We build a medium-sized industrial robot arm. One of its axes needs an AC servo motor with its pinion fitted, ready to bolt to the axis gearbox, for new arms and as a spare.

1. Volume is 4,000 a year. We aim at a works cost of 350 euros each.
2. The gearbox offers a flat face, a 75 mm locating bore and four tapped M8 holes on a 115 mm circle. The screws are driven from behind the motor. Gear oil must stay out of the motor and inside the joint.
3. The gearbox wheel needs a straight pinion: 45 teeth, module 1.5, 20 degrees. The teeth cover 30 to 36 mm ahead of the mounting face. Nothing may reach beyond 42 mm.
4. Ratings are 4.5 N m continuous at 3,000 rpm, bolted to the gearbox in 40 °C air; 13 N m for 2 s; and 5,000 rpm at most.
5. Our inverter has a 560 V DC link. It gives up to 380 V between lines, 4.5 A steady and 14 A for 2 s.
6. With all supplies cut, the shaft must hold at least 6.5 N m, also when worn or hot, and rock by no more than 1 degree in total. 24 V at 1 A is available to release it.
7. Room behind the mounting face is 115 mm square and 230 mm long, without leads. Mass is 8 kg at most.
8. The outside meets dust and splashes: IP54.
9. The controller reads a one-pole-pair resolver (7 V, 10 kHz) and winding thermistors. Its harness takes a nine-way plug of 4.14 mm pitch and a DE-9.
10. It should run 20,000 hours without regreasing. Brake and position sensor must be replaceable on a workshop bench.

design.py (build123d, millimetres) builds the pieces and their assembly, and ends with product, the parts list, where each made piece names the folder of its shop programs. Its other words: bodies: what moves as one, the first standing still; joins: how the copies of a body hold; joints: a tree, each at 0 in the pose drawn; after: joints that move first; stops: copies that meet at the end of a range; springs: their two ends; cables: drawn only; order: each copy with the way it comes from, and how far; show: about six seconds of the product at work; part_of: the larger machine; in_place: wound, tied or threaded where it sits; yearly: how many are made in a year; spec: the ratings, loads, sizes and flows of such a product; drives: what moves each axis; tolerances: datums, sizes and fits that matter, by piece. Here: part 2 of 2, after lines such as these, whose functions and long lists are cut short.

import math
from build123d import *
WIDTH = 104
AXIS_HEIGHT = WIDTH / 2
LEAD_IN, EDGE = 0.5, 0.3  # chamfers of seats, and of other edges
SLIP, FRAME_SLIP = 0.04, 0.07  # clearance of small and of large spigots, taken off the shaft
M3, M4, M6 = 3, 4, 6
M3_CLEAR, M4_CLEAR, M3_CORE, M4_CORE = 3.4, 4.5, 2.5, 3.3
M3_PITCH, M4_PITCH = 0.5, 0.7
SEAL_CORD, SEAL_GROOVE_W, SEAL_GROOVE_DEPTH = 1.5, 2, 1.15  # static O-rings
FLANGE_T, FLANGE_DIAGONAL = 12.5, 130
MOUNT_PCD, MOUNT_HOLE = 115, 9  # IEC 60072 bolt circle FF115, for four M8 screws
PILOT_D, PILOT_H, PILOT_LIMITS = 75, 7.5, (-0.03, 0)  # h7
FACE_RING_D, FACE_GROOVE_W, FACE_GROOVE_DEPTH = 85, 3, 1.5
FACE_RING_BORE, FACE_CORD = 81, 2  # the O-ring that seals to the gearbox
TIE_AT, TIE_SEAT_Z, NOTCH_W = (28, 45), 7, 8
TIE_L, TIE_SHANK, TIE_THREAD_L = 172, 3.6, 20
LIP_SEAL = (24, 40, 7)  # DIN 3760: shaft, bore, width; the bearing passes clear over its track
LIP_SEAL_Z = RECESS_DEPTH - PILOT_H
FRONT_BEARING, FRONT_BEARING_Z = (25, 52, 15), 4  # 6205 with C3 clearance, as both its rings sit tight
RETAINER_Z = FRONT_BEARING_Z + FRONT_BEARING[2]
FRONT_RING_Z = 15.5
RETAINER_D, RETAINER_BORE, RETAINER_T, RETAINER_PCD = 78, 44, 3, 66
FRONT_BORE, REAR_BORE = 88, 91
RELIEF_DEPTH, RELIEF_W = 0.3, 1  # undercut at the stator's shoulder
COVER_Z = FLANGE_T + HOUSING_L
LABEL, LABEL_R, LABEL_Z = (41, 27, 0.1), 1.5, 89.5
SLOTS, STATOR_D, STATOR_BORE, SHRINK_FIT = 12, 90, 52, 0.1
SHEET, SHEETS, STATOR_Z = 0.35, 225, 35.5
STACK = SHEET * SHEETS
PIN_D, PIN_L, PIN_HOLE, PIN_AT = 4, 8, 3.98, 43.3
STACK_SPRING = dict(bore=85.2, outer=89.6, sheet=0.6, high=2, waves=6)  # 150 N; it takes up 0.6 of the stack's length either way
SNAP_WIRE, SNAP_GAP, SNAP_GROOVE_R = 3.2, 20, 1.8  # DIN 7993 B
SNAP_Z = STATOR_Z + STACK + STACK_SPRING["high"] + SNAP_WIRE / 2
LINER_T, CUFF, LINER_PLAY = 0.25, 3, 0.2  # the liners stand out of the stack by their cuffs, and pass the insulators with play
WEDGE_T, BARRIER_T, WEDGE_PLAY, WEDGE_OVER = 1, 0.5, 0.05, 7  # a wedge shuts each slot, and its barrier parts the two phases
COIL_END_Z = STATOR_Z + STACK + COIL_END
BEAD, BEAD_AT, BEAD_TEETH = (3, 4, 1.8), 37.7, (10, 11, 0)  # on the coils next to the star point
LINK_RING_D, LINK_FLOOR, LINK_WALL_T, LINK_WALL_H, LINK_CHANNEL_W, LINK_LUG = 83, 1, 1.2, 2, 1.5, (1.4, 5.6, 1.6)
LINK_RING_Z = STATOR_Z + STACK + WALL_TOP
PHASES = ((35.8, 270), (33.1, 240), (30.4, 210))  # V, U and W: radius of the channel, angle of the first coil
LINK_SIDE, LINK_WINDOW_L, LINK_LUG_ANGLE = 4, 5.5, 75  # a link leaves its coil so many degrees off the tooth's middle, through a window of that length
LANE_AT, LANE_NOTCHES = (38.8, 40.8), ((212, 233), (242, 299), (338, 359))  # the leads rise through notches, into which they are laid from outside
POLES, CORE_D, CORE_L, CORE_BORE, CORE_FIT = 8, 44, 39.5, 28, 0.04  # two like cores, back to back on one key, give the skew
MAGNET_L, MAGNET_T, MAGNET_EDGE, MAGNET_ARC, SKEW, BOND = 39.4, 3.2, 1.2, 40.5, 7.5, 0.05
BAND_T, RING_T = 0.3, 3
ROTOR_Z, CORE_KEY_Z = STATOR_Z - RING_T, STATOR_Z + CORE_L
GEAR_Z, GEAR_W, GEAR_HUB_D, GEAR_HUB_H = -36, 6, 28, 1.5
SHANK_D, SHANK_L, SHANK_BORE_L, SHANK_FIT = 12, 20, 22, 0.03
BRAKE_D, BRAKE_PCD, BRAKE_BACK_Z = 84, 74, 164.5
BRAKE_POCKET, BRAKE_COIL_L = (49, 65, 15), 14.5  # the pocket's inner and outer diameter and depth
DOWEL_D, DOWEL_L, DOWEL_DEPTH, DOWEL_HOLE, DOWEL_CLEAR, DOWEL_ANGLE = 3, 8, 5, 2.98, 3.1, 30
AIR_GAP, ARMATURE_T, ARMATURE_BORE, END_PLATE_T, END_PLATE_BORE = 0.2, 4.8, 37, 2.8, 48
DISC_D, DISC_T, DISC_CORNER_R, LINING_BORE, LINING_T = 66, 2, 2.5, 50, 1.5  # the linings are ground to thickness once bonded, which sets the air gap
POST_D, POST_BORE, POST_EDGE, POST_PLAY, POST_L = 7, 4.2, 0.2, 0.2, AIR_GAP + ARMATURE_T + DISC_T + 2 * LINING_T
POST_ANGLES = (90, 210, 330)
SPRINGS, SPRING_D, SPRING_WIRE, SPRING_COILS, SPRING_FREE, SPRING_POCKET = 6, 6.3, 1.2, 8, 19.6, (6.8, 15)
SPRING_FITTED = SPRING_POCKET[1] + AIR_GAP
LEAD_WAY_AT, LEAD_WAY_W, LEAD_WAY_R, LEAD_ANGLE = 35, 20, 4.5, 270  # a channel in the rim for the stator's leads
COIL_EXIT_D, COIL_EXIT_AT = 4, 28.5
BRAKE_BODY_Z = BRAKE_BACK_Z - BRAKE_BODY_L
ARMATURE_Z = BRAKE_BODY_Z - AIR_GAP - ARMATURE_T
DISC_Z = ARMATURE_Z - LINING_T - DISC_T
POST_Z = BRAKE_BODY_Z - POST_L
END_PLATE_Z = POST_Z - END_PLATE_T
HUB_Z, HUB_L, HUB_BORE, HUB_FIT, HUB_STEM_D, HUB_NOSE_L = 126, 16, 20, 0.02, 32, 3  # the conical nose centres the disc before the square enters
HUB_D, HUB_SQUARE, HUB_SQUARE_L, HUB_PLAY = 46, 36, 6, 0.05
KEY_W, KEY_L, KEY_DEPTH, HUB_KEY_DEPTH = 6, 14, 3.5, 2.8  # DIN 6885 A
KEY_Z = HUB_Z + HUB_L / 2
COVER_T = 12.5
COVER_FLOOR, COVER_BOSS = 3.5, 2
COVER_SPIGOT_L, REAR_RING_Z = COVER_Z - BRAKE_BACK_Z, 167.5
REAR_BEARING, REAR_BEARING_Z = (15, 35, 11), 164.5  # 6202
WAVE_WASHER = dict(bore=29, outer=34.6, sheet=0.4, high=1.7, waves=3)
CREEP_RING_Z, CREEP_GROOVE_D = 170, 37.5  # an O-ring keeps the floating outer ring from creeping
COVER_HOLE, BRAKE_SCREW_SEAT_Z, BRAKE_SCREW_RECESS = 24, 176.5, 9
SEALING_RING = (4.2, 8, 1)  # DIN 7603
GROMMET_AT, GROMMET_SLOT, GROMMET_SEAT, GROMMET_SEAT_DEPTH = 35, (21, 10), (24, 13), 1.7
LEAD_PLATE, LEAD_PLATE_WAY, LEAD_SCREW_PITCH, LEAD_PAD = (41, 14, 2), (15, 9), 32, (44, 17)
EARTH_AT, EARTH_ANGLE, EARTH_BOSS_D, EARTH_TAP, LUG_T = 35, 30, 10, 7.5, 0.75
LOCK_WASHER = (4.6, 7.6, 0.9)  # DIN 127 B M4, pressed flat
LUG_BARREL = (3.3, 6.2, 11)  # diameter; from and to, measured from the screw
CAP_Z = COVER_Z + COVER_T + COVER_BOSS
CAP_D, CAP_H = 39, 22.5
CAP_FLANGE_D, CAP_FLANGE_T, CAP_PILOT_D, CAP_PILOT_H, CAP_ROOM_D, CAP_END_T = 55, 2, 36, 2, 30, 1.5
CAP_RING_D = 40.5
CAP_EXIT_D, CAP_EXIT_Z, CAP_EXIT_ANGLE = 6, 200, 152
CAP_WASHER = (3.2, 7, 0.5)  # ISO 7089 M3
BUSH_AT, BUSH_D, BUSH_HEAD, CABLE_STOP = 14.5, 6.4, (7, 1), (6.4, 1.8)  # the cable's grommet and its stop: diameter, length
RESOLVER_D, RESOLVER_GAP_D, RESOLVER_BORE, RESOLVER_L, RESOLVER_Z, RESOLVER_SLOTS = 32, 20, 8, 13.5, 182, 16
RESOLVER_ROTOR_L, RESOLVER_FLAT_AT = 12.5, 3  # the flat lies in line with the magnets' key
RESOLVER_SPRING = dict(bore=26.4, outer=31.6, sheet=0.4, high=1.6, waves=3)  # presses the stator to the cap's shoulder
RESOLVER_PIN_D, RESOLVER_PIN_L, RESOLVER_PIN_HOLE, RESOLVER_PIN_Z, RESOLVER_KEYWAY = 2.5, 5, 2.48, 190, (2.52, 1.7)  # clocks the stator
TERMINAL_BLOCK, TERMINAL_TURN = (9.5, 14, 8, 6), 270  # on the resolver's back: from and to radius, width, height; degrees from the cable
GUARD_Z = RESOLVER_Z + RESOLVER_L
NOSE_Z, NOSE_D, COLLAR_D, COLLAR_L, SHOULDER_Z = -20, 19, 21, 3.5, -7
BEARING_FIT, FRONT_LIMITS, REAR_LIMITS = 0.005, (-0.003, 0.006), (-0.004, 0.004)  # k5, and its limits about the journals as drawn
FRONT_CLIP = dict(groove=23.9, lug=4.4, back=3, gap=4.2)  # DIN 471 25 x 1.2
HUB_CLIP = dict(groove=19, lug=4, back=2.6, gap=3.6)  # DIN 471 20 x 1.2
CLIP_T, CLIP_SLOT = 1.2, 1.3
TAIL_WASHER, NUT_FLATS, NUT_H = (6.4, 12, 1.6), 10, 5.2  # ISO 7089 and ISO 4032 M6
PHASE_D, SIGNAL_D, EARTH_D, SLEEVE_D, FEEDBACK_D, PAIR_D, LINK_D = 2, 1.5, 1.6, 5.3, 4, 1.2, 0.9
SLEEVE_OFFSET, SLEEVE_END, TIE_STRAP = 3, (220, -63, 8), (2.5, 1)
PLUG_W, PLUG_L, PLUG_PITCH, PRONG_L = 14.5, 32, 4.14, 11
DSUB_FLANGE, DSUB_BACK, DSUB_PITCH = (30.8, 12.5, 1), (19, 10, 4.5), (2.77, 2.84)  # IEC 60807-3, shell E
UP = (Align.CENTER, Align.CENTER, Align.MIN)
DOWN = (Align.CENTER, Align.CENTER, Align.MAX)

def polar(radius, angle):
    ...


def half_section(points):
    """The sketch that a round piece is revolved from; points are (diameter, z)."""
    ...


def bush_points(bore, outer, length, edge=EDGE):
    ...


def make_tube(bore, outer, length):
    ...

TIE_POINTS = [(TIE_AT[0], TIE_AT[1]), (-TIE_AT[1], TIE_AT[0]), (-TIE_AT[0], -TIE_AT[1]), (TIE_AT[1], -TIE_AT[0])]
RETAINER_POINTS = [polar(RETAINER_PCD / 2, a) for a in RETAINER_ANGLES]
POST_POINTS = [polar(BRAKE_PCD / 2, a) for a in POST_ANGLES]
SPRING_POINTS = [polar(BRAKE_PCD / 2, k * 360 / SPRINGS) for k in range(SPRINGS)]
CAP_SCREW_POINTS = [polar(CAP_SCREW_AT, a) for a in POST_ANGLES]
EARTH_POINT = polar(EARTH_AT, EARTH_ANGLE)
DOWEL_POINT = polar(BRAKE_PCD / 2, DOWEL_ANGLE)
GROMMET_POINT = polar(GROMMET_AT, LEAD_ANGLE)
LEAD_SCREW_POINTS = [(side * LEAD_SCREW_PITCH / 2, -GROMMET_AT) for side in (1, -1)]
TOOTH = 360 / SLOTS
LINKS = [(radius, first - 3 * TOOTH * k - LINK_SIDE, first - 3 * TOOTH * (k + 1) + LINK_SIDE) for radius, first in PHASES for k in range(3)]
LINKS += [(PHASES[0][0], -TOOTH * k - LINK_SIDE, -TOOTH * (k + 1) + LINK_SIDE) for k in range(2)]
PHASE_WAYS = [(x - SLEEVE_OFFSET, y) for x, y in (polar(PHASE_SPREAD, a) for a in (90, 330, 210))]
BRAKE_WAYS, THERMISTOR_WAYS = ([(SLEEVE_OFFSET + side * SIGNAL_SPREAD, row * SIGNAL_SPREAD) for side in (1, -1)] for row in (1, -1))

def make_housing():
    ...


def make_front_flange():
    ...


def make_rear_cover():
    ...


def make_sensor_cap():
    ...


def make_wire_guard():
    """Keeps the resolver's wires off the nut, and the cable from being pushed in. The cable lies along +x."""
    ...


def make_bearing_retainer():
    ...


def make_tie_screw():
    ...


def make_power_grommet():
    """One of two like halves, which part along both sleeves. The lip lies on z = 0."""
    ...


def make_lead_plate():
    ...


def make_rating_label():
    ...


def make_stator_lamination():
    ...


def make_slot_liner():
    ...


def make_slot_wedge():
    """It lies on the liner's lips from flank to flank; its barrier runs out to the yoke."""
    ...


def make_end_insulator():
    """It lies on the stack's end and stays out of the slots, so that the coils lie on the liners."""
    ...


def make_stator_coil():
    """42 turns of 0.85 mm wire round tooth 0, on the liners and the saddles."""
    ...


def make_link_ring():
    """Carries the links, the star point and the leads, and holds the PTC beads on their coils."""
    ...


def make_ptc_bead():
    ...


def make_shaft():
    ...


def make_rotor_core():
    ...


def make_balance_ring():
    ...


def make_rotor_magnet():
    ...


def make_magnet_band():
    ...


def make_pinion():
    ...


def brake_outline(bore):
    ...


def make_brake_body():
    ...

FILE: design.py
def make_brake_coil():
    return make_tube(BRAKE_POCKET[0] + 0.3, BRAKE_POCKET[1] - 0.3, BRAKE_COIL_L)


def armature_outline():
    with BuildSketch() as outline:
        add(brake_outline(ARMATURE_BORE))
        with PolarLocations(BRAKE_PCD / 2 + POST_D, len(POST_ANGLES), POST_ANGLES[0]):  # it slides on the posts
            SlotCenterToCenter(2 * POST_D, POST_D + POST_PLAY, mode=Mode.SUBTRACT)
    return outline.sketch


def make_brake_armature():
    with BuildPart() as armature:
        extrude(armature_outline(), amount=ARMATURE_T)
    return armature.part


def end_plate_outline():
    with BuildSketch() as outline:
        add(brake_outline(END_PLATE_BORE))
        with Locations(*POST_POINTS):
            Circle(M4_CLEAR / 2, mode=Mode.SUBTRACT)
    return outline.sketch


def make_brake_end_plate():
    with BuildPart() as plate:
        extrude(end_plate_outline(), amount=END_PLATE_T)
    return plate.part


def make_guide_post():
    with BuildPart() as post:
        Cylinder(POST_D / 2, POST_L, align=UP)
        chamfer(post.edges().filter_by(GeomType.CIRCLE), POST_EDGE)
        Hole(POST_BORE / 2)
    return post.part


def disc_blank(hole):
    with BuildSketch() as outline:
        Circle(DISC_D / 2)
        Circle(hole / 2, mode=Mode.SUBTRACT)
    return outline.sketch


def make_friction_disc():
    """The steel carrier of the two linings."""
    with BuildPart() as disc:
        with BuildSketch():
            Circle(DISC_D / 2)
            RectangleRounded(HUB_SQUARE + 2 * HUB_PLAY, HUB_SQUARE + 2 * HUB_PLAY, DISC_CORNER_R, mode=Mode.SUBTRACT)
        extrude(amount=DISC_T)
    return disc.part


def make_friction_lining():
    return make_tube(LINING_BORE, DISC_D, LINING_T)


def hub_turned():
    """The outside, from the nose to the stem."""
    end = HUB_L - HUB_NOSE_L
    return [(HUB_STEM_D, HUB_L), (HUB_SQUARE - 2 * EDGE, end), (HUB_D - 2 * LEAD_IN, end), (HUB_D, end - LEAD_IN), (HUB_D, end - HUB_SQUARE_L),
            (HUB_STEM_D, end - HUB_SQUARE_L), (HUB_STEM_D, LEAD_IN), (HUB_STEM_D - 2 * LEAD_IN, 0)]


def make_brake_hub():
    bore = [(HUB_BORE + 2 * LEAD_IN, 0), (HUB_BORE, LEAD_IN), (HUB_BORE, HUB_L - LEAD_IN), (HUB_BORE + 2 * LEAD_IN, HUB_L)]
    with BuildPart() as hub:
        revolve(half_section([*hub_turned(), *bore]), Axis.Z)
        Box(HUB_SQUARE, HUB_SQUARE, HUB_L, align=UP, mode=Mode.INTERSECT)  # the square that drives the disc
        Box(HUB_BORE / 2 + HUB_KEY_DEPTH, KEY_W, HUB_L, align=(Align.MIN, Align.CENTER, Align.MIN), mode=Mode.SUBTRACT)
    return hub.part


def make_brake_spring():
    return make_tube(SPRING_D - 2 * SPRING_WIRE, SPRING_D, SPRING_FITTED)


# ================================================================ bought parts

def make_screw(d, length, head_d, head_h, key, domed=False):
    """A socket screw; its head bears on z = 0."""
    crown = [(head_d, 0.15 * head_h), (0.8 * head_d, 0.65 * head_h), (0.42 * head_d, head_h)] if domed else [(head_d, 0.9 * head_h), (0.9 * head_d, head_h)]
    with BuildPart() as screw:
        revolve(half_section([(0, -length), (0.78 * d, -length), (d, 0.12 * d - length), (d, 0), (head_d, 0), *crown, (0, head_h)]), Axis.Z)
        with BuildSketch(Plane.XY.offset(head_h)):
            RegularPolygon(key / 2, 6, major_radius=False)
        extrude(amount=-0.55 * head_h, mode=Mode.SUBTRACT)
    return screw.part


def make_nut():
    with BuildPart() as nut:
        with BuildSketch():
            RegularPolygon(NUT_FLATS / 2, 6, major_radius=False)
            Circle(M6 / 2, mode=Mode.SUBTRACT)
        extrude(amount=NUT_H)
    return nut.part


def make_lock_washer():
    bore, outer, t = LOCK_WASHER
    with BuildPart() as washer:
        add(make_tube(bore, outer, t))
        with Locations(Location((outer / 2, 0, t / 2), (30, 0, 0))):  # the slanting split
            Box(outer / 2, 0.3, 4 * t, mode=Mode.SUBTRACT)
    return washer.part


def make_pin(d, length):
    with BuildPart() as pin:
        Cylinder(d / 2, length, align=UP)
        chamfer(pin.edges().filter_by(GeomType.CIRCLE), d / 10)
    return pin.part


def make_snap_ring():
    gap = math.degrees(2 * math.asin(SNAP_GAP / STATOR_D))
    with BuildPart() as ring:
        Torus(STATOR_D / 2, SNAP_WIRE / 2, major_angle=360 - gap, rotation=(0, 0, gap / 2))
    return ring.part


def make_inner_ring(bearing):
    bore, outer, width = bearing
    with BuildPart() as ring:
        revolve(half_section(bush_points(bore, bore + 0.32 * (outer - bore), width)), Axis.Z)
        with Locations((0, 0, width / 2)):  # the raceway
            Torus((bore + outer) / 4, 0.15 * (outer - bore) + SLIP, mode=Mode.SUBTRACT)
    return ring.part


def make_outer_ring(bearing):
    """With its balls and shields."""
    bore, outer, width = bearing
    with BuildPart() as ring:
        revolve(half_section(bush_points(bore + 0.32 * (outer - bore) + 0.6, outer, width)), Axis.Z)
        with Locations((0, 0, width / 2)):  # the balls' envelope
            Torus((bore + outer) / 4, 0.15 * (outer - bore))
    return ring.part


def make_o_ring(bore, cord):
    with BuildPart() as ring:
        Torus((bore + cord) / 2, cord / 2)
    return ring.part


def make_lip_seal():
    """The open side with the spring faces the oil at +z."""
    d, outer, w = LIP_SEAL
    case = [(0.93, 0), (1, 0.1), (1, 0.9), (0.93, 1), (0.76, 1), (0.72, 0.95), (0.72, 0.28)]
    lip = [(0.3, 0.28), (0.25, 0.42), (0.3, 0.56), (0.3, 0.76), (0.36, 0.8), (0.36, 0.88), (0.3, 0.95), (0.23, 0.95), (0, 0.72), (0.205, 0.28), (0.22, 0)]
    with BuildPart() as seal:
        revolve(half_section([(d + a * (outer - d), b * w) for a, b in case] + [(d + 2 * a * w, b * w) for a, b in lip]), Axis.Z)
        with Locations((0, 0, 0.66 * w)):
            Torus(d / 2 + 0.34 * w, 0.07 * w)  # garter spring
    return seal.part


def make_wave_washer(bore, outer, sheet, high, waves):
    """At its working height; an upper crest lies on +x."""
    wave, turns = (high - sheet) / 2, range(0, 360, 30 // waves)
    rims = [Edge.make_spline([(*polar(d / 2, a), wave + polar(wave, waves * a)[0]) for a in turns], periodic=True) for d in (bore, outer)]
    with BuildPart() as washer:
        extrude(Face.make_surface_from_curves(*rims), amount=sheet, dir=(0, 0, 1))
    return washer.part


def make_circlip(groove, lug, back, gap):
    inner, lug_w, hole = groove / 2, 4, 2
    across = (gap + lug_w) / 2
    with BuildPart() as clip:
        with BuildSketch():
            with Locations((0, 0.2 * back)):
                Circle(inner + 0.8 * back)
            with Locations((-across, -0.6 * inner), (across, -0.6 * inner)):
                Rectangle(lug_w, inner + lug, align=(Align.CENTER, Align.MAX))
            Circle(inner + lug, mode=Mode.INTERSECT)
            Circle(inner, mode=Mode.SUBTRACT)
            Rectangle(gap, inner + 2 * lug, align=(Align.CENTER, Align.MAX), mode=Mode.SUBTRACT)
            down = math.sqrt((inner + lug - hole) ** 2 - across ** 2)
            with Locations((-across, -down), (across, -down)):
                Circle(hole / 2, mode=Mode.SUBTRACT)
        extrude(amount=CLIP_T)
    return clip.part


def make_key():
    with BuildPart() as key:
        with BuildSketch():
            SlotOverall(KEY_L, KEY_W)
        extrude(amount=KEY_W)
        chamfer(key.edges().group_by(Axis.Z)[0] + key.edges().group_by(Axis.Z)[-1], 0.3)
    return key.part


def make_resolver_stator():
    near, far, wide, high = TERMINAL_BLOCK
    with BuildPart() as stator:
        revolve(half_section(bush_points(RESOLVER_GAP_D, RESOLVER_D, RESOLVER_L)), Axis.Z)
        with PolarLocations(RESOLVER_GAP_D / 2, RESOLVER_SLOTS):
            Box(2.4, 1, RESOLVER_L / 2, align=UP, mode=Mode.SUBTRACT)  # slot mouths; the rotary transformer lies behind them
        with Locations((-RESOLVER_D / 2, 0)):  # the keyway marks its electrical zero
            Box(2 * RESOLVER_KEYWAY[1], RESOLVER_KEYWAY[0], RESOLVER_L, align=UP, mode=Mode.SUBTRACT)
        with Locations(Rot(0, 0, TERMINAL_TURN) * Pos((near + far) / 2, 0, RESOLVER_L)):
            Box(far - near, wide, high, align=UP)  # six terminals
    return stator.part


def make_resolver_rotor():
    with BuildPart() as rotor:
        revolve(half_section(bush_points(RESOLVER_BORE, RESOLVER_GAP_D - 1.4, RESOLVER_ROTOR_L)), Axis.Z)
        with Locations((RESOLVER_FLAT_AT + SLIP / 2, 0, LEAD_IN)):  # the bore's flat
            Box(RESOLVER_BORE / 4, RESOLVER_BORE, RESOLVER_ROTOR_L - 2 * LEAD_IN, align=(Align.MIN, Align.CENTER, Align.MIN))
    return rotor.part


def make_cap_grommet():
    with BuildPart() as grommet:
        Cylinder(BUSH_D / 2, CAP_D / 2 - BUSH_AT, align=UP)
        Cylinder(BUSH_HEAD[0] / 2, BUSH_HEAD[1], align=DOWN)  # inside the cap
        Hole(FEEDBACK_D / 2)
    return grommet.part


def make_earth_lug():
    d, near, far = LUG_BARREL
    with BuildPart() as lug:
        with BuildSketch():
            Circle(4)
            Rectangle(near + 0.6, 2.8, align=(Align.MIN, Align.CENTER))
            Circle(4.3 / 2, mode=Mode.SUBTRACT)
        extrude(amount=LUG_T)
        with BuildSketch(Plane.YZ.offset(near)):
            with Locations((0, d / 2)):
                Circle(d / 2)
                Circle(EARTH_D / 2, mode=Mode.SUBTRACT)
        extrude(amount=far - near)
    return lug.part


def make_power_plug():
    """Nine ways; the wires enter at z = 0."""
    with BuildPart() as plug:
        with BuildSketch():
            RectangleRounded(PLUG_W, PLUG_W - 1, 1)
        extrude(amount=PLUG_L)
        with GridLocations(PLUG_PITCH, PLUG_PITCH, 3, 3):
            Cylinder(1.4, 3, align=UP, mode=Mode.SUBTRACT)
        with Locations((0, 0, PLUG_L)):
            with GridLocations(PLUG_PITCH, PLUG_PITCH, 3, 3):
                Cylinder(1.5, 10, align=DOWN, mode=Mode.SUBTRACT)
        with BuildSketch(Plane.XY.offset(PLUG_L - 8)):  # two latches and the key
            with Locations((-PLUG_W / 2 + 0.3, 0), (PLUG_W / 2 - 0.3, 0)):
                Rectangle(1.8, 4)
            with Locations((0, PLUG_W / 2 - 0.6)):
                Rectangle(2, 1.6)
        extrude(amount=8 + PRONG_L)
        with BuildSketch(Plane.XY.offset(4)):  # grip ribs
            with Locations((-3.5, (PLUG_W - 1) / 2), (3.5, (PLUG_W - 1) / 2)):
                Rectangle(1.2, 1.4)
        extrude(amount=PLUG_L - 8)
    return plug.part


def make_feedback_shell():
    """The steel shell of the DE-9 plug; it mates toward -z."""
    long, wide, t = DSUB_FLANGE
    with BuildPart() as shell:
        with BuildSketch():
            RectangleRounded(long, wide, 1.5)
            with GridLocations(25, 0, 2, 1):
                Circle(1.55, mode=Mode.SUBTRACT)
        extrude(amount=-t)
        with BuildSketch(Plane.XY.offset(-t)) as dee:
            Trapezoid(18.5, 9.2, 80)
            fillet(dee.vertices(), 2.5)
            offset(amount=-0.5, mode=Mode.SUBTRACT)
            for row, pins in ((-1, 5), (1, 4)):
                with Locations((0, row * DSUB_PITCH[1] / 2)):
                    with GridLocations(DSUB_PITCH[0], 0, pins, 1):
                        Circle(0.5)
        extrude(amount=-6)
    return shell.part


def make_feedback_insert():
    long, wide, t = DSUB_BACK
    with BuildPart() as insert:
        with BuildSketch() as dee:
            Trapezoid(long, wide, 80)
            fillet(dee.vertices(), 2.5)
        extrude(amount=t)
    return insert.part


def make_flag_label():
    """Drawn in the power plug's coordinates."""
    with BuildPart() as flag:
        with BuildSketch(Plane.XZ.offset((PLUG_W - 1) / 2)):
            with BuildLine():
                ThreePointArc((6, 3), (16.5, 24), (27, 36.5))
                Line((27, 36.5), (17, 41))
                ThreePointArc((17, 41), (8, 25), (0, 5))
                Line((0, 5), (6, 3))
            make_face()
        extrude(amount=0.2)
    return flag.part


def make_cable_tie(loop, tail=False):
    """Round both bundles, which run along y."""
    wide, strap = TIE_STRAP
    with BuildPart() as tie:
        with BuildSketch(Plane.XZ):
            SlotCenterToCenter(2 * SLEEVE_OFFSET, loop + 2 * strap)
            SlotCenterToCenter(2 * SLEEVE_OFFSET, loop, mode=Mode.SUBTRACT)
        extrude(amount=wide / 2, both=True)
        with Locations((SLEEVE_OFFSET + loop / 2 + 2, wide / 2, 0)):
            Box(3.6, 4.7, 5, align=(Align.CENTER, Align.MAX, Align.CENTER))
        if tail:
            with BuildSketch(Plane.XY.offset(-2.5)):
                with BuildLine():
                    ThreePointArc((6.5, -1), (11, -18), (19.5, -26.5))
                    Line((19.5, -26.5), (20.5, -25.5))
                    ThreePointArc((20.5, -25.5), (12.5, -17), (8.5, -1))
                    Line((8.5, -1), (6.5, -1))
                make_face()
            extrude(amount=strap)
    return tie.part


# ================================================================ places

MOTOR = Location(Plane((0, 0, AXIS_HEIGHT), x_dir=(0, 1, 0), z_dir=(1, 0, 0)))
FLIP = Rot(180, 0, 0)
FRONT, REAR = [-1, 0, 0], [1, 0, 0]
MAGNET_PLACES = [(STATOR_Z + row * CORE_L + (CORE_L - MAGNET_L) / 2, k * 360 / POLES + (0.5 - row) * SKEW) for row in (0, 1) for k in range(POLES)]


def at(z, point=(0, 0), turn=0):
    return MOTOR * Pos(*point, z) * Rot(0, 0, turn)


def spot(z, point=(0, 0)):
    return at(z, point).position


CAP_EXIT = at(CAP_EXIT_Z, turn=CAP_EXIT_ANGLE)
POWER_PLUG = Location(Plane((235, -70, 9.5), x_dir=(-0.07, 0.7, 0.85), z_dir=(1, 0.1, 0)))
FEEDBACK_PLUG = Location(Plane((245, -40.5, 8.5), x_dir=(0.1, 1, 0), z_dir=(1, -0.1, 1.8)))


# ================================================================ leads

def run(corners):
    """A lead through corners, each rounded as widely as its neighbours allow."""
    points, last = [Vector(c) for c in corners], len(corners) - 1
    edges, start = [], points[0]
    for k in range(1, last):
        back, on = points[k - 1] - points[k], points[k + 1] - points[k]
        reach = min(back.length / (1 if k == 1 else 2), on.length / (1 if k == last - 1 else 2))
        near, far = points[k] + back.normalized() * reach, points[k] + on.normalized() * reach
        if (near - start).length > 0.01:
            edges.append(Edge.make_line(start, near))
        edges.append(Edge.make_tangent_arc(near, -back, far) if back.get_angle(on) < 179 else Edge.make_line(near, far))
        start = far
    if (points[-1] - start).length > 0.01:
        edges.append(Edge.make_line(start, points[-1]))
    return edges


def strand(d, finish, marks):
    """Each mark is a point and the direction there."""
    return {"d": d, "finish": finish, "through": [["stator", [round(v, 2) for v in point], [round(v, 3) for v in way]] for point, way in marks]}


def cable(d, finish, corners, span=None, after=()):
    """With span, only the stretch between these two fractions of the run; after: marks that come before the run."""
    edges = run(corners)
    if span:
        marks = [(Wire(edges), span[0] + (span[1] - span[0]) * k / 4) for k in range(5)]
    else:
        marks = [(edges[0], 0)] + [(e, t) for e in edges for t in ((0.5, 1) if e.geom_type == GeomType.CIRCLE else (1,)) if e.length > 0.5 or e is edges[-1]]
    return strand(d, finish, [*after, *[(e @ t, e % t) for e, t in marks]])


def on_stator(radius, angle, rise):
    return spot(COIL_END_Z + rise, polar(radius, angle))


def round_stator(radius, start, end, rise):
    """Marks on an arc over the end turns; angles in degrees."""
    steps, turn = math.ceil(abs(end - start) / 15), math.copysign(90, end - start)
    return [(on_stator(radius, a, rise), (0, *polar(1, a + turn))) for a in (start + (end - start) * k / steps for k in range(steps + 1))]


def link(radius, start, end):
    """Coil to coil: up through the link ring's floor, along its channel and down again."""
    rise = BEAD[2] + LINK_FLOOR + LINK_D / 2
    bend = math.degrees(rise / radius)
    return strand(LINK_D, "copper", [(on_stator(radius, start, -0.3), REAR), *round_stator(radius, start - bend, end + bend, rise), (on_stator(radius, end, -0.3), FRONT)])


def pigtail(across, up):
    """Corners of a line beside the middle of the power pigtail: the end of the brake's channel, the grommet, the sleeves."""
    channel = spot(BRAKE_BACK_Z - 3, polar(LEAD_WAY_AT + 3.6, LEAD_ANGLE))
    middle = [channel, spot(COVER_Z + 1.5, GROMMET_POINT), spot(199, GROMMET_POINT), Vector(216, -36.5, 12), Vector(219, -54, 9), Vector(SLEEVE_END)]
    sides = [Vector(0, 0, 1).cross(b - a).normalized() for a, b in zip(middle, middle[1:])]
    mitres = [(a + b) / (1 + a.dot(b)) for a, b in zip([sides[0], *sides], [*sides, sides[-1]])]
    return [p + m * across + Vector(0, 0, up) for p, m in zip(middle, mitres)]


def cavity(column, row):
    return (POWER_PLUG * Pos(column * PLUG_PITCH, row * PLUG_PITCH, 0.8)).position


def into_plug(way, column, row, beyond):
    """On past the sleeve's end, then round into one of the plug's cavities."""
    return [*way[:-1], way[-1] + (way[-1] - way[-2]).normalized() * beyond, cavity(column, row)]


def stator_lead(d, finish, start, outer, corners):
    """From the angle start along the inner or outer lane, behind the guard, through the brake's channel, and on by corners."""
    side, low, high = (start > LEAD_ANGLE) - (start < LEAD_ANGLE), BEAD[2] / 2, BEAD[2] + LINK_FLOOR + d / 2
    foot, bend = LEAD_ANGLE + side * LINK_SIDE, LEAD_ANGLE + side * TOOTH / 2
    if outer:
        marks = [round_stator(LANE_AT[0], start, foot, low)[0], round_stator(LANE_AT[0], start - 16 * side, foot, high)[0], *round_stator(LANE_AT[1], start - 32 * side, bend, high)]
    else:
        marks = round_stator(LANE_AT[0], start, bend, low) if side else []
    point = polar(LANE_AT[outer], foot)
    first = (high if outer else low) + 7.5 if side else -0.3
    return cable(d, finish, [spot(COIL_END_Z + first, point), spot(BRAKE_BODY_Z + 5, point), *corners], after=marks)


def phase_lead(finish, start, outer, place, column):
    return stator_lead(PHASE_D, finish, start, outer, into_plug(pigtail(*place), column, 1, 8 - 2 * column))


def thermistor_lead(tooth, outer, place, column):
    return stator_lead(SIGNAL_D, "white plastic", tooth * TOOTH - 2.5, outer, into_plug(pigtail(*place), column, -1, 5 - column))


def brake_lead(place, lift, column):
    """Its spare length is doubled back along the sleeves."""
    way, hole = pigtail(*place), (math.copysign(SIGNAL_D / 2, place[0] - SLEEVE_OFFSET), -COIL_EXIT_AT)
    slack = [(way[-1].X + 1, -69.5, way[-1].Z - 0.5), (214.5, -69.5, 15.5 + lift), (211.5, -51, 16.5 + lift), (222, -49.5, 16.5 + lift), (224.5, -71 + 2 * column, 12 + lift)]
    return cable(SIGNAL_D, "black plastic", [spot(BRAKE_BODY_Z + BRAKE_POCKET[2] - 0.2, hole), spot(BRAKE_BACK_Z + 1.5, hole), *way[1:-1], *slack, cavity(column, 0)])


def resolver_pair(row):
    """From the sheath's end the long way round the guard, so that the terminals can be soldered outside the cap."""
    end, (near, far, wide, _) = BUSH_AT - BUSH_HEAD[1] - CABLE_STOP[1], TERMINAL_BLOCK
    turn, loop = end - 3 * PAIR_D, (near + far) / 2
    corners = [(end + 0.5, 0), (turn, 0), (turn, loop), (-loop, loop), (-loop, -loop), (0.3 - wide / 2, -loop)]
    return cable(PAIR_D, "grey plastic", [(CAP_EXIT * Pos(x, y, row * PAIR_D)).position for x, y in corners])


SLEEVE, TAPE = "#e6dcc6 plastic", "#e3c814 plastic"
SLEEVING = [(SLEEVE, 0.135, 0.43), (TAPE, 0.43, 0.62), (SLEEVE, 0.62, 0.75), (TAPE, 0.75, 0.9), ("white plastic", 0.9, 1)]


if __name__ == "__main__":
    lamination, liner, insulator, coil, bead = make_stator_lamination(), make_slot_liner(), make_end_insulator(), make_stator_coil(), make_ptc_bead()
    magnet, balance_ring, post, spring = make_rotor_magnet(), make_balance_ring(), make_guide_post(), make_brake_spring()
    tie_screw, brake_screw = make_tie_screw(), make_screw(M4, 20, 7, 4, 3)
    retainer_screw, post_screw = make_screw(M4, 10, 7.6, 2.2, 2.5, True), make_screw(M4, 20, 7.6, 2.2, 2.5, True)
    cap_screw, cap_washer, sealing_ring = make_screw(M3, 8, 5.7, 1.65, 2, True), make_tube(*CAP_WASHER), make_tube(*SEALING_RING)
    wedge, core, key, lining, grommet = make_slot_wedge(), make_rotor_core(), make_key(), make_friction_lining(), make_power_grommet()
    assembly = Compound(children=[
        at(FLANGE_T) * make_housing(),  # Housing-1
        at(0) * make_front_flange(),  # Front flange-1
        at(COVER_Z) * make_rear_cover(),  # Rear cover-1
        *[at(TIE_SEAT_Z, p) * FLIP * tie_screw for p in TIE_POINTS],  # Tie screw
        Pos(LABEL_Z, 0, WIDTH) * make_rating_label(),  # Rating label-1
        at(FACE_GROOVE_DEPTH - FACE_CORD / 2) * make_o_ring(FACE_RING_BORE, FACE_CORD),  # Face O-ring-1
        at(FRONT_RING_Z) * make_o_ring(FRONT_BORE - 2 * SEAL_CORD, SEAL_CORD),  # Front O-ring-1
        at(REAR_RING_Z) * make_o_ring(REAR_BORE - 2 * SEAL_CORD, SEAL_CORD),  # Rear O-ring-1
        at(CAP_Z - SEAL_GROOVE_DEPTH + SEAL_CORD / 2) * make_o_ring(CAP_RING_D - SEAL_CORD, SEAL_CORD),  # Cap O-ring-1
        at(LIP_SEAL_Z + LIP_SEAL[2]) * FLIP * make_lip_seal(),  # Lip seal-1
        at(FRONT_BEARING_Z) * make_inner_ring(FRONT_BEARING),  # Front bearing inner ring-1
        at(FRONT_BEARING_Z) * make_outer_ring(FRONT_BEARING),  # Front bearing outer ring-1
        at(RETAINER_Z) * make_bearing_retainer(),  # Bearing retainer-1
        *[at(RETAINER_Z + RETAINER_T, p) * retainer_screw for p in RETAINER_POINTS],  # Retainer screw
        at(REAR_BEARING_Z) * make_inner_ring(REAR_BEARING),  # Rear bearing inner ring-1
        at(REAR_BEARING_Z) * make_outer_ring(REAR_BEARING),  # Rear bearing outer ring-1
        at(REAR_BEARING_Z + REAR_BEARING[2]) * make_wave_washer(**WAVE_WASHER),  # Wave washer-1
        at(CREEP_RING_Z) * make_o_ring(CREEP_GROOVE_D - 2 * SEAL_CORD, SEAL_CORD),  # Bearing O-ring-1
        *[at(STATOR_Z + k * SHEET) * lamination for k in range(SHEETS)],  # Stator lamination
        at(LABEL_Z, (0, PIN_AT)) * Rot(-90, 0, 0) * make_pin(PIN_D, PIN_L),  # Key pin-1
        at(STATOR_Z + STACK, turn=LEAD_ANGLE + 180) * make_wave_washer(**STACK_SPRING),  # Stack spring-1
        at(SNAP_Z, turn=LEAD_ANGLE) * make_snap_ring(),  # Snap ring-1
        *[at(STATOR_Z - CUFF, turn=k * TOOTH) * liner for k in range(SLOTS)],  # Slot liner
        *[at(STATOR_Z - WEDGE_OVER, turn=k * TOOTH) * wedge for k in range(SLOTS)],  # Slot wedge
        at(STATOR_Z) * FLIP * insulator,  # End insulator-1
        at(STATOR_Z + STACK) * insulator,  # End insulator-2
        *[at(STATOR_Z + STACK / 2, turn=k * TOOTH) * coil for k in range(SLOTS)],  # Stator coil
        *[at(COIL_END_Z, polar(BEAD_AT, k * TOOTH), k * TOOTH) * bead for k in BEAD_TEETH],  # PTC bead
        at(LINK_RING_Z) * make_link_ring(),  # Link ring-1
        at(0) * make_shaft(),  # Shaft-1
        at(NOSE_Z) * make_pinion(),  # Pinion-1
        at(FRONT_BEARING_Z - CLIP_T) * make_circlip(**FRONT_CLIP),  # Bearing circlip-1
        at(CORE_KEY_Z, (CORE_BORE / 2 - KEY_DEPTH, 0)) * Rot(0, 90, 0) * key,  # Core key-1
        at(STATOR_Z) * core,  # Rotor core-1
        at(STATOR_Z + 2 * CORE_L) * FLIP * core,  # Rotor core-2
        *[at(z) * balance_ring for z in (ROTOR_Z, STATOR_Z + 2 * CORE_L)],  # Balance ring
        *[at(z, turn=angle) * magnet for z, angle in MAGNET_PLACES],  # Rotor magnet
        at(ROTOR_Z) * make_magnet_band(),  # Magnet band-1
        at(KEY_Z, (HUB_BORE / 2 - KEY_DEPTH, 0)) * Rot(0, 90, 0) * key,  # Hub key-1
        at(HUB_Z) * make_brake_hub(),  # Brake hub-1
        at(HUB_Z + HUB_L) * make_circlip(**HUB_CLIP),  # Hub circlip-1
        at(BRAKE_BODY_Z) * make_brake_body(),  # Brake body-1
        at(BRAKE_BACK_Z + DOWEL_DEPTH - DOWEL_L, DOWEL_POINT) * make_pin(DOWEL_D, DOWEL_L),  # Brake dowel-1
        at(BRAKE_BODY_Z + BRAKE_POCKET[2] - BRAKE_COIL_L) * make_brake_coil(),  # Brake coil-1
        *[at(BRAKE_BODY_Z - AIR_GAP, p) * spring for p in SPRING_POINTS],  # Brake spring
        at(ARMATURE_Z) * make_brake_armature(),  # Brake armature-1

        at(DISC_Z) * make_friction_disc(),  # Friction disc-1
        *[at(z) * lining for z in (POST_Z, DISC_Z + DISC_T)],  # Friction lining
        *[at(POST_Z, p) * post for p in POST_POINTS],  # Guide post
        at(END_PLATE_Z) * make_brake_end_plate(),  # Brake end plate-1
        *[at(END_PLATE_Z, p) * FLIP * post_screw for p in POST_POINTS],  # Post screw
        *[at(BRAKE_SCREW_SEAT_Z, p) * sealing_ring for p in POST_POINTS],  # Sealing ring
        *[at(BRAKE_SCREW_SEAT_Z + SEALING_RING[2], p) * brake_screw for p in POST_POINTS],  # Brake screw
        at(RESOLVER_Z) * make_resolver_rotor(),  # Resolver rotor-1
        at(RESOLVER_Z + RESOLVER_ROTOR_L) * make_tube(*TAIL_WASHER),  # Resolver washer-1
        at(RESOLVER_Z + RESOLVER_ROTOR_L + TAIL_WASHER[2]) * make_nut(),  # Resolver nut-1
        at(RESOLVER_Z - RESOLVER_SPRING["high"], turn=CAP_EXIT_ANGLE) * make_wave_washer(**RESOLVER_SPRING),  # Resolver spring-1
        at(RESOLVER_Z, turn=CAP_EXIT_ANGLE) * make_resolver_stator(),  # Resolver stator-1
        at(RESOLVER_PIN_Z, turn=CAP_EXIT_ANGLE) * Pos(-CAP_D / 2, 0) * Rot(0, 90, 0) * make_pin(RESOLVER_PIN_D, RESOLVER_PIN_L),  # Resolver pin-1
        at(GUARD_Z, turn=CAP_EXIT_ANGLE) * make_wire_guard(),  # Wire guard-1
        at(CAP_Z, turn=CAP_EXIT_ANGLE) * make_sensor_cap(),  # Sensor cap-1
        CAP_EXIT * Pos(BUSH_AT, 0) * Rot(0, 90, 0) * make_cap_grommet(),  # Cap grommet-1
        CAP_EXIT * Pos(BUSH_AT - BUSH_HEAD[1], 0) * Rot(0, -90, 0) * make_tube(FEEDBACK_D, *CABLE_STOP),  # Cable stop-1
        *[at(CAP_Z + CAP_FLANGE_T, p) * cap_washer for p in CAP_SCREW_POINTS],  # Cap washer
        *[at(CAP_Z + CAP_FLANGE_T + CAP_WASHER[2], p) * cap_screw for p in CAP_SCREW_POINTS],  # Cap screw
        *[at(CAP_Z - GROMMET_SEAT_DEPTH, GROMMET_POINT, turn) * grommet for turn in (0, 180)],  # Power grommet
        at(CAP_Z - COVER_BOSS - COVER_FLOOR - TIE_STRAP[0] / 2, GROMMET_POINT) * Rot(90, 0, 0) * make_cable_tie(SLEEVE_D),  # Lead tie-1
        at(CAP_Z, GROMMET_POINT) * make_lead_plate(),  # Lead plate-1
        *[at(CAP_Z + LEAD_PLATE[2], p) * cap_screw for p in LEAD_SCREW_POINTS],  # Plate screw
        at(CAP_Z, EARTH_POINT, LEAD_ANGLE) * make_earth_lug(),  # Earth lug-1
        at(CAP_Z + LUG_T, EARTH_POINT) * make_lock_washer(),  # Earth washer-1
        at(CAP_Z + LUG_T + LOCK_WASHER[2], EARTH_POINT) * make_screw(M4, 8, 7.6, 2.2, 2.5, True),  # Earth screw-1
        POWER_PLUG * make_power_plug(),  # Power plug-1
        POWER_PLUG * make_flag_label(),  # Flag label-1
        Pos(SLEEVE_END) * Rot(6, 0, 6) * Pos(0, 1.5, 0) * make_cable_tie(SLEEVE_D + 0.8, tail=True),  # Cable tie-1
        FEEDBACK_PLUG * make_feedback_shell(),  # Feedback plug shell-1
        FEEDBACK_PLUG * make_feedback_insert(),  # Feedback plug insert-1
    ])


def made(name, material, finish, **more):
    return {name: {"folder": name.lower().replace(" ", "_"), "material": material, "finish": finish, **more}}


def bought(name, what, material=None, finish=None, grams=None, **more):
    return {name: {"bought": what, **({"material": material, "finish": finish, "grams": grams} if material else {}), **more}}


def thread(male, point, start, end):
    return {"male": male, "d": M4, "pitch": M4_PITCH, "from": [*point, start], "to": [*point, end]}


def limits(*seats):
    """Round seats on a piece's axis; each is diameter, z and tolerance."""
    return {"features": [{"at": [0, 0, z], "d": d, "size": size} for d, z, size in seats]}


def copies(name, count):
    return [f"{name}-{k + 1}" for k in range(count)]


def put(names, way, travel):
    return {"put": [names] if isinstance(names, str) else names, "from": way, "travel": travel}


SHEET_NAMES, MAGNET_NAMES = copies("Stator lamination", SHEETS), copies("Rotor magnet", 2 * POLES)
ORANGE = "#f07d1a paint"
RESOLVER = "brushless resolver 32 x 13.5, keyed case, bore 8 with flat, one pole pair, 7 V 10 kHz"
BEARING_6205 = "deep-groove ball bearing 6205-2Z/C3, 25 x 52 x 15, high-temperature grease"
BEARING_6202 = "deep-groove ball bearing 6202-2Z/C3, 15 x 35 x 11, high-temperature grease"
KEY = "parallel key DIN6885 A 6 x 6 x 14, steel C45"
DSUB = "D-sub plug DE-9, solder cups, 5 A"
product = {
    "name": "Robot-axis AC servo motor with pinion",
    "yearly": 4000,
    "part_of": "industrial robot arm",
    "pieces": {
        **made("Housing", "aluminium 6063-T6", ORANGE),
        **made("Front flange", "aluminium A356", "aluminium"),  # face and pilot are bare, the rim is painted orange
        **made("Rear cover", "aluminium A356", ORANGE, threads=[thread(False, p, 0, COVER_T) for p in TIE_POINTS]),
        **made("Tie screw", "bolt steel 23MnB4", "zinc steel", threads=[thread(True, (0, 0), TIE_THREAD_L - TIE_L, -TIE_L)]),
        **made("Sensor cap", "aluminium 6061-T6", "aluminium"),
        **made("Wire guard", "PBT-GF30 V0", "black plastic"),
        **made("Bearing retainer", "structural steel S355", "zinc steel"),
        **made("Lead plate", "mild steel S235", "zinc steel"),
        **made("Power grommet", "rubber NBR", "black rubber"),
        **made("Rating label", "PET", "white plastic"),
        **made("Stator lamination", "electrical steel M270-35A", "steel"),
        **made("End insulator", "PBT-GF30 V0", "black plastic"),
        **made("Link ring", "PBT-GF30 V0", "black plastic"),
        **made("Shaft", "alloy steel 42CrMo4", "steel"),
        **made("Pinion", "case-hardening steel 16MnCr5", "steel"),
        **made("Rotor core", "sintered steel", "steel"),
        **made("Balance ring", "brass C360", "brass"),
        **made("Brake body", "mild steel S235", "zinc steel"),
        **made("Brake armature", "mild steel S235", "blackened steel"),
        **made("Brake end plate", "mild steel S235", "blackened steel"),
        **made("Guide post", "free-cutting steel 11SMnPb30", "zinc steel"),
        **made("Friction disc", "structural steel S355", "blackened steel"),
        **made("Brake hub", "steel C45", "blackened steel"),
        **made("Brake spring", "spring steel", "steel"),
        **bought("Slot liner", "slot liner, aramid and polyester laminate 0.25, class F, creased", "aramid paper", "#eadfb8 plastic", 1),
        **bought("Slot wedge", "slot wedge with phase barrier, drawn T section 7.5 x 13, class F", "polyester and glass", "#d9d2a8 plastic", 2),
        **bought("Stator coil", "enamelled copper wire 0.85, grade 2, class F, 42 turns, 4.5 A", "copper", "copper", 42),
        **bought("PTC bead", "PTC thermistor bead 130 C, DIN 44081", "ceramic", "blue plastic", 0.1),
        **bought("Rotor magnet", "arc magnet N38UH, 40.5 degrees, 39.4 long, nickel-plated", "neodymium", "nickel", 12),
        **bought("Magnet band", "aramid roving in epoxy, 0.3 thick", "aramid and epoxy", "#c9a227 plastic", 5, flexible=True),  # limp as wound, stiff once cured
        **bought("Brake coil", "brake coil 24 V 20 W, 0.83 A, potted", "copper in epoxy", "copper", 110),
        **bought("Friction lining", "brake lining ring 66 x 50 x 1.5, asbestos-free, static friction 0.35 to 0.45 on steel", "friction lining", "#4a3a2c plastic", 4.4),
        **bought("Resolver stator", RESOLVER, "laminated steel, copper", "steel", 42),
        **bought("Resolver rotor", RESOLVER, "laminated steel, copper", "steel", 20),
        **bought("Front bearing inner ring", BEARING_6205, "bearing steel 100Cr6", "steel", 40),
        **bought("Front bearing outer ring", BEARING_6205, "bearing steel 100Cr6", "steel", 90),
        **bought("Rear bearing inner ring", BEARING_6202, "bearing steel 100Cr6", "steel", 13),
        **bought("Rear bearing outer ring", BEARING_6202, "bearing steel 100Cr6", "steel", 32),
        **bought("Wave washer", "wave spring washer for bearing 6202, 34.6 x 29 x 0.4, 60 N", "spring steel", "bright steel", 0.9, flexible=True),
        **bought("Resolver spring", "wave spring washer for bearing 6201, 31.6 x 26.4 x 0.4, 50 N", "spring steel", "bright steel", 0.7, flexible=True),
        **bought("Stack spring", "wave spring washer, narrow, for a bore 90, 89.6 x 85.2 x 0.6, free height 3.8, 150 N", "spring steel", "bright steel", 2.9, flexible=True),
        **bought("Lip seal", "rotary shaft seal 24 x 40 x 7, type A, fkm", "rubber FKM", "black rubber", 12),
        **bought("Face O-ring", "ORING 81x2", "rubber NBR", "dark grey rubber", 1),
        **bought("Front O-ring", "ORING 85x1.5"),
        **bought("Rear O-ring", "ORING 88x1.5"),
        **bought("Cap O-ring", "ORING 39x1.5"),
        **bought("Bearing O-ring", "ORING 34.5x1.5"),
        **bought("Bearing circlip", "shaft circlip DIN 471 25 x 1.2, groove 23.9 x 1.3", "spring steel", "blackened spring steel", 1.8, flexible=True),
        **bought("Hub circlip", "shaft circlip DIN 471 20 x 1.2, groove 19 x 1.3", "spring steel", "blackened spring steel", 1.3, flexible=True),
        **bought("Snap ring", "round wire snap ring DIN 7993 B90, in a bore 90, wire 3.2", "spring steel", "steel, oiled", 16.6, flexible=True),
        **bought("Key pin", "ISO2338 4x8"),
        **bought("Brake dowel", "ISO2338 3x8"),
        **bought("Resolver pin", "ISO2338 2.5x5"),
        **bought("Hub key", KEY, "steel C45", "bright steel", 3.6),
        **bought("Core key", KEY, "steel C45", "bright steel", 3.6),
        **bought("Brake screw", "ISO4762 M4x20"),
        **bought("Sealing ring", "flat sealing ring DIN 7603 4 x 8 x 1, copper, for M4", "copper, annealed", "copper", 0.3),
        **bought("Retainer screw", "ISO7380 M4x10"),
        **bought("Post screw", "ISO7380 M4x20"),
        **bought("Cap screw", "ISO7380 M3x8"),
        **bought("Plate screw", "ISO7380 M3x8"),
        **bought("Cap washer", "ISO7089 M3"),
        **bought("Earth screw", "ISO7380 M4x8"),
        **bought("Earth washer", "spring lock washer M4, DIN 127 B, 4.1 x 7.6 x 0.9", "zinc steel", "zinc steel", 0.2),
        **bought("Resolver washer", "ISO7089 M6"),
        **bought("Resolver nut", "ISO4032 M6"),
        **bought("Cap grommet", "flanged rubber cable bush for a 6 mm hole, cable 4", "rubber NBR", "black rubber", 0.15),
        **bought("Cable stop", "crimp ring for cable 4, strain relief", "brass, tinned", "tin", 0.3),
        **bought("Earth lug", "crimp ring terminal M4, bare, 0.5-1.5 mm2", "copper, tinned", "tin", 0.6),
        **bought("Power plug", "nine-way crimp plug, pitch 4.14, 600 V 9.5 A, keyed and latched", "PA66", "#d2b060 plastic", 6),
        **bought("Flag label", "self-adhesive polyester cable flag", "PET", "white plastic", 0.1, flexible=True),
        **bought("Cable tie", "cable tie 2.5 x 100, nylon, 80 N", "pa66", "natural white nylon", 0.3, flexible=True),
        **bought("Lead tie", "cable tie 2.5 x 100, heat-stabilised nylon, 80 N, 125 C", "pa66", "natural white nylon", 0.2, flexible=True),
        **bought("Feedback plug shell", DSUB, "steel, tinned", "tin", 4),
        **bought("Feedback plug insert", DSUB, "PBT", "black plastic", 2),
    },
    "bodies": {
        "stator": ["Housing-1"],
        # The friction disc turns with the rotor, but floats along the hub's square
        "rotor": ["Shaft-1", "Pinion-1", "Core key-1", *copies("Rotor core", 2), *copies("Balance ring", 2), *MAGNET_NAMES, "Magnet band-1", "Front bearing inner ring-1",
                  "Rear bearing inner ring-1", "Bearing circlip-1", "Hub key-1", "Brake hub-1", "Hub circlip-1", "Friction disc-1", *copies("Friction lining", 2),
                  "Resolver rotor-1", "Resolver washer-1", "Resolver nut-1"],
        "armature": ["Brake armature-1"],
    },
    # All screws and the nut go in with locking fluid, but for the earth screw, which has its spring washer; tie screws 1.6 N m, retainer screws 1.2 N m.
    "joins": [
        *[[a, b, "weld"] for a, b in zip(SHEET_NAMES, SHEET_NAMES[1:])],  # four laser seams down the stack, in its notches
        *[[sheet, "Housing-1", "press"] for sheet in SHEET_NAMES[math.ceil(RELIEF_W / SHEET):]],  # shrunk into the housing at 150 C
        ["Key pin-1", "Housing-1", "press"], ["Brake dowel-1", "Rear cover-1", "press"], ["Resolver pin-1", "Sensor cap-1", "press"],
        ["End insulator-1", SHEET_NAMES[0], "glue"], ["End insulator-2", SHEET_NAMES[-1], "glue"],  # the impregnating varnish, as in the next four lines
        *[[name, SHEET_NAMES[0], "glue"] for name in copies("Slot liner", SLOTS)],
        *[[f"Slot wedge-{k + 1}", f"Slot liner-{k + 1}", "glue"] for k in range(SLOTS)],
        *[[name, "End insulator-2", "glue"] for name in (*copies("Stator coil", SLOTS), "Link ring-1")],
        *[[name, f"Stator coil-{k + 1}", "glue"] for name, k in zip(copies("PTC bead", 3), BEAD_TEETH)],
        *[[name, "Shaft-1", "press"] for name in ("Pinion-1", "Brake hub-1", "Front bearing inner ring-1", "Rear bearing inner ring-1")],
        ["Front bearing outer ring-1", "Front flange-1", "press"],  # the flange goes on warm
        *[[name, "Shaft-1", "press"] for name in (*copies("Rotor core", 2), *copies("Balance ring", 2))],  # shrunk on, and cold before the magnets are bonded
        *[[name, f"Rotor core-{k // POLES + 1}", "glue"] for k, name in enumerate(MAGNET_NAMES)],
        *[[name, "Friction disc-1", "glue"] for name in copies("Friction lining", 2)],  # hot-bonded with phenolic
        *[["Magnet band-1", name, "glue"] for name in copies("Balance ring", 2)],
        ["Lip seal-1", "Front flange-1", "press"],
        ["Face O-ring-1", "Front flange-1", "press"],  # stretched round its groove's inner wall; the gearbox squeezes it by a quarter
        ["Brake coil-1", "Brake body-1", "glue"],
        ["Cap grommet-1", "Sensor cap-1", "press"],
        ["Rating label-1", "Housing-1", "glue"],
        ["Flag label-1", "Power plug-1", "glue"],  # it is folded round the leads at the plug
    ],
    # All but the flange's pilot are tight seats, drawn at their mean sizes, and stay tight at both limits: the pinion's shank alone carries the torque of motor and brake.
    "tolerances": {
        "Pinion": limits((SHANK_D + SHANK_FIT, SHANK_L / 2, "js6")),
        "Shaft": limits((SHANK_D, NOSE_Z + SHANK_L / 2, "JS6"), (CORE_BORE + CORE_FIT, STATOR_Z + CORE_L / 2, "js5"),
                        (FRONT_BEARING[0] + BEARING_FIT, FRONT_BEARING_Z + FRONT_BEARING[2] / 2, FRONT_LIMITS),
                        (REAR_BEARING[0] + BEARING_FIT, REAR_BEARING_Z + REAR_BEARING[2] / 2, REAR_LIMITS)),
        "Balance ring": limits((CORE_BORE, RING_T / 2, "JS7")),
        "Front flange": limits((PILOT_D, -PILOT_H / 2, PILOT_LIMITS)),  # never larger than the gearbox's bore
        "Housing": limits((STATOR_D, STATOR_Z - FLANGE_T + STACK / 2, "JS7")),
    },
    "joints": [
        {"name": "brake", "type": "slide", "on": "stator", "moves": "armature", "at": spot(ARMATURE_Z), "axis": REAR, "range": [0, AIR_GAP]},
        {"name": "shaft", "type": "hinge", "on": "stator", "moves": "rotor", "at": spot(0), "axis": REAR, "after": {"brake": AIR_GAP}},
    ],
    "stops": [
        {"joint": "brake", "at": 0, "between": ["Brake armature-1", "Friction lining-2"]},
        {"joint": "brake", "at": AIR_GAP, "between": ["Brake armature-1", "Brake body-1"]},
    ],
    "springs": [{"copy": name, "from": ["stator", spot(BRAKE_BODY_Z + SPRING_POCKET[1], p)], "to": ["armature", spot(BRAKE_BODY_Z - AIR_GAP, p)]}
                for name, p in zip(copies("Brake spring", SPRINGS), SPRING_POINTS)],
    # Motor, hot: 168 turns a phase and 0.74 mWb a tooth give 1.05 N m/A, so 4.6 N m at the shaft for 4.5 A, and 13 N m within 14 A; about 345 V between lines at 5,000 rpm.
    # Heat at rated torque, 4.38 A: copper 79 W (1.37 ohm a phase), brake 15 W, iron and friction 30 W. Bolted to its gearbox, 2.6 W/K, the frame is 48 K warm and the winding 16 K more.
    # Brake: six springs of 88 N on two faces at a radius of 29 mm hold 10.7 N m, and 7.7 N m if the linings' friction falls to 0.25; its lash is 0.35 degrees each way.
    "drives": [{"joint": "shaft", "by": ["Stator coil-1", "Rotor magnet-1"], "rated": 4.5, "peak": 13, "speed": 30000, "brake": True}],
    # Supply, all from the robot's controller, whose stop button cuts the inverter and the 24 V, so that the springs hold the axis:
    #   inverter, 3 x 0 to 380 V from a 560 V link, 4.5 A (14 A for 2 s): power plug, red U, white V, black W of 0.75 mm2, four coils a phase, star
    #     (the plug's contacts bear 9.5 A steadily, and warm by 8 K in those 2 s)
    #   brake output, 24 V DC, 0.83 A, with its varistor: power plug, two black leads, brake coil
    #   thermistor input, 2.5 V, 2 mA: power plug, two white leads, three PTC beads in series
    #   protective earth: power plug, green lead of 0.75 mm2, lug on the rear cover; the tie screws bond housing and flange
    #   measuring board, 7 V 10 kHz, 50 mA: DE-9 plug, three screened pairs in one sheath, resolver (excitation, sine, cosine)
    # The controller holds the fuses; its current limit and the PTC beads guard the winding.
    "cables": [
        phase_lead("#a0141e plastic", PHASES[1][1] + LINK_SIDE, False, PHASE_WAYS[0], 1),
        phase_lead("white plastic", PHASES[0][1], False, PHASE_WAYS[1], 0),
        phase_lead("black plastic", PHASES[2][1] + LINK_SIDE, True, PHASE_WAYS[2], -1),
        *[link(*way) for way in LINKS],
        *[strand(0.8, "blue plastic", round_stator(BEAD_AT, k * TOOTH + 2.5, (k + 1) * TOOTH - 2.5, BEAD[2] / 2)) for k in BEAD_TEETH[:2]],
        thermistor_lead(BEAD_TEETH[0], False, THERMISTOR_WAYS[0], 0), thermistor_lead(BEAD_TEETH[0] + 2, True, THERMISTOR_WAYS[1], 1),
        brake_lead(BRAKE_WAYS[0], 0, -1), brake_lead(BRAKE_WAYS[1], SIGNAL_D, 0),
        cable(EARTH_D, "#1f6b45 plastic", [*[spot(CAP_Z + LUG_BARREL[0] / 2, (EARTH_POINT[0], y)) for y in (EARTH_POINT[1] - LUG_BARREL[1] - 1, -28)],
                                           (205, 8, 6), (223.5, -27, 8.3), (231, -42, 11.4), (227.5, -68, 13), cavity(1, 0)]),
        *[cable(SLEEVE_D, finish, pigtail(side * SLEEVE_OFFSET, 0), span) for side in (-1, 1) for finish, *span in SLEEVING],
        *[resolver_pair(row) for row in (-1, 0, 1)],
        cable(FEEDBACK_D, "#dcdacb plastic", [spot(CAP_EXIT_Z, polar(BUSH_AT - BUSH_HEAD[1] - CABLE_STOP[1], CAP_EXIT_ANGLE)), spot(CAP_EXIT_Z, polar(29.5, CAP_EXIT_ANGLE)), (210, -42, 60), (229.5, -46, 43.5),
                                              (FEEDBACK_PLUG * Pos(0, 0, DSUB_BACK[2] + 13.5)).position, (FEEDBACK_PLUG * Pos(0, 0, DSUB_BACK[2] - 0.3)).position]),
    ],
    "order": [
        {"group": "wound stator", "steps": [
            {"put": SHEET_NAMES[:1]}, *[put(sheet, REAR, 5) for sheet in SHEET_NAMES[1:]],
            put("End insulator-1", FRONT, 10), put("End insulator-2", REAR, 10), put(copies("Slot liner", SLOTS), REAR, 95),
            {"put": copies("Stator coil", SLOTS), "in_place": "wound"}, put(copies("Slot wedge", SLOTS), REAR, 100),
            put(copies("PTC bead", 3), REAR, 10), put("Link ring-1", REAR, 10)]},
        {"group": "flange", "steps": [{"put": ["Front flange-1"]}, put("Front O-ring-1", REAR, 10)]},
        {"group": "rotor", "steps": [
            {"put": ["Shaft-1"]}, put("Balance ring-1", REAR, 175), put("Core key-1", [0, 1, 0], 25),
            put("Rotor core-1", REAR, 175), put("Rotor core-2", REAR, 135), put("Balance ring-2", REAR, 95),
            *[put(name, [0, *polar(1, angle)], 10) for name, (_, angle) in zip(MAGNET_NAMES, MAGNET_PLACES)],  # laid in their beds, and magnetised once banded
            {"put": ["Magnet band-1"], "in_place": "wound"},
            put("Hub key-1", [0, 1, 0], 25), put("Brake hub-1", REAR, 90), put("Hub circlip-1", REAR, 70),
            put(["Rear bearing inner ring-1", "Rear bearing outer ring-1"], REAR, 45),
            put("Bearing retainer-1", FRONT, 50), put(["Front bearing inner ring-1", "Front bearing outer ring-1"], FRONT, 45), put("Bearing circlip-1", FRONT, 30),
            put("@flange", FRONT, 45), put(copies("Retainer screw", 3), REAR, 15)]},
        {"group": "disc", "steps": [{"put": ["Friction disc-1"]}, put("Friction lining-1", FRONT, 5), put("Friction lining-2", REAR, 5)]},
        {"group": "brake", "steps": [  # a plug gauge in the body's bore centres and clocks the disc while the screws are tightened; then the gap is gauged
            {"put": ["Brake body-1"]}, put("Brake coil-1", FRONT, 20), put(copies("Brake spring", SPRINGS), FRONT, 20), put(copies("Guide post", 3), FRONT, 10),
            put("Brake armature-1", FRONT, 15), put("@disc", FRONT, 10), put("Brake end plate-1", FRONT, 10), put(copies("Post screw", 3), FRONT, 25)]},
        {"group": "cover", "steps": [
            {"put": ["Rear cover-1"]}, put("Brake dowel-1", FRONT, 10), put("Rear O-ring-1", FRONT, 10), put("Wave washer-1", FRONT, 20), put("Bearing O-ring-1", FRONT, 15),
            put("@brake", FRONT, 10), put(copies("Sealing ring", 3), REAR, 15), put(copies("Brake screw", 3), REAR, 30)]},
        {"group": "cap", "steps": [
            {"put": ["Sensor cap-1"]}, put("Resolver pin-1", [0, *polar(-1, CAP_EXIT_ANGLE)], 10), {"put": ["Cap grommet-1"], "path": [[0, *polar(-8, CAP_EXIT_ANGLE)], [-25, 0, 0]]},
            put("Cable stop-1", FRONT, 25), put("Wire guard-1", FRONT, 25), put("Resolver stator-1", FRONT, 25)]},
        {"put": ["Housing-1"]}, put("Key pin-1", [0, 0, 1], 15),
        put("@wound stator", REAR, 150), put("Stack spring-1", REAR, 60), put("Snap ring-1", REAR, 60),
        put("@rotor", FRONT, 200),
        put("@cover", REAR, 75),  # with 24 V on the brake, so that the disc floats onto the hub; the leads are drawn taut through the window
        put(copies("Tie screw", 4), FRONT, 220),
        put("Lead tie-1", REAR, 15), put("Power grommet-1", REAR, 10), put("Power grommet-2", REAR, 10), put("Lead plate-1", REAR, 10), put(copies("Plate screw", 2), REAR, 15),
        put("Lip seal-1", FRONT, 30), put("Pinion-1", FRONT, 25),  # the press bears on the shaft's tail shoulder, not on the bearings
        put("Resolver rotor-1", REAR, 25), put("Resolver washer-1", REAR, 15), put("Resolver nut-1", REAR, 15), put("Resolver spring-1", REAR, 25),
        put("Cap O-ring-1", REAR, 25), put("@cap", REAR, 30), put(copies("Cap washer", 3), REAR, 30),
        put(copies("Cap screw", 3), REAR, 30),  # tightened once direct current holds the rotor and the cap is turned to zero; keys and pins leave 3 degrees to trim
        put("Earth lug-1", REAR, 30), put("Earth washer-1", REAR, 30), put("Earth screw-1", REAR, 30),
        put("Face O-ring-1", FRONT, 45), put("Rating label-1", [0, 0, 1], 10),
        put("Power plug-1", REAR, 30), put("Flag label-1", [0, 1, 0], 5), {"put": ["Cable tie-1"], "in_place": "tied"},
        put(["Feedback plug shell-1", "Feedback plug insert-1"], [0, 0, 1], 30),
    ],
    "show": [
        {"move": {"brake": AIR_GAP}, "seconds": 0.4},
        {"move": {"shaft": 720}, "seconds": 2.4},
        {"move": {"shaft": 270}, "seconds": 1.6},
        {"move": {"shaft": 360}, "seconds": 1.2},
        {"move": {"brake": 0}, "seconds": 0.4},
    ],
    "spec": {
        "grams": 6700,
        "mates": [["Front flange-1", f"PCD {MOUNT_PCD}"]],
        # The peak torque with a margin for overshoot, and its tooth force
        "loads": [{"joint": "shaft", "newton_metres": 15}, {"on": "Pinion-1", "newtons": 470, "way": [0, 0, -1], "at": spot(GEAR_Z + GEAR_W / 2)}],
        "volts": 380, "watts": 1410,
    },
}
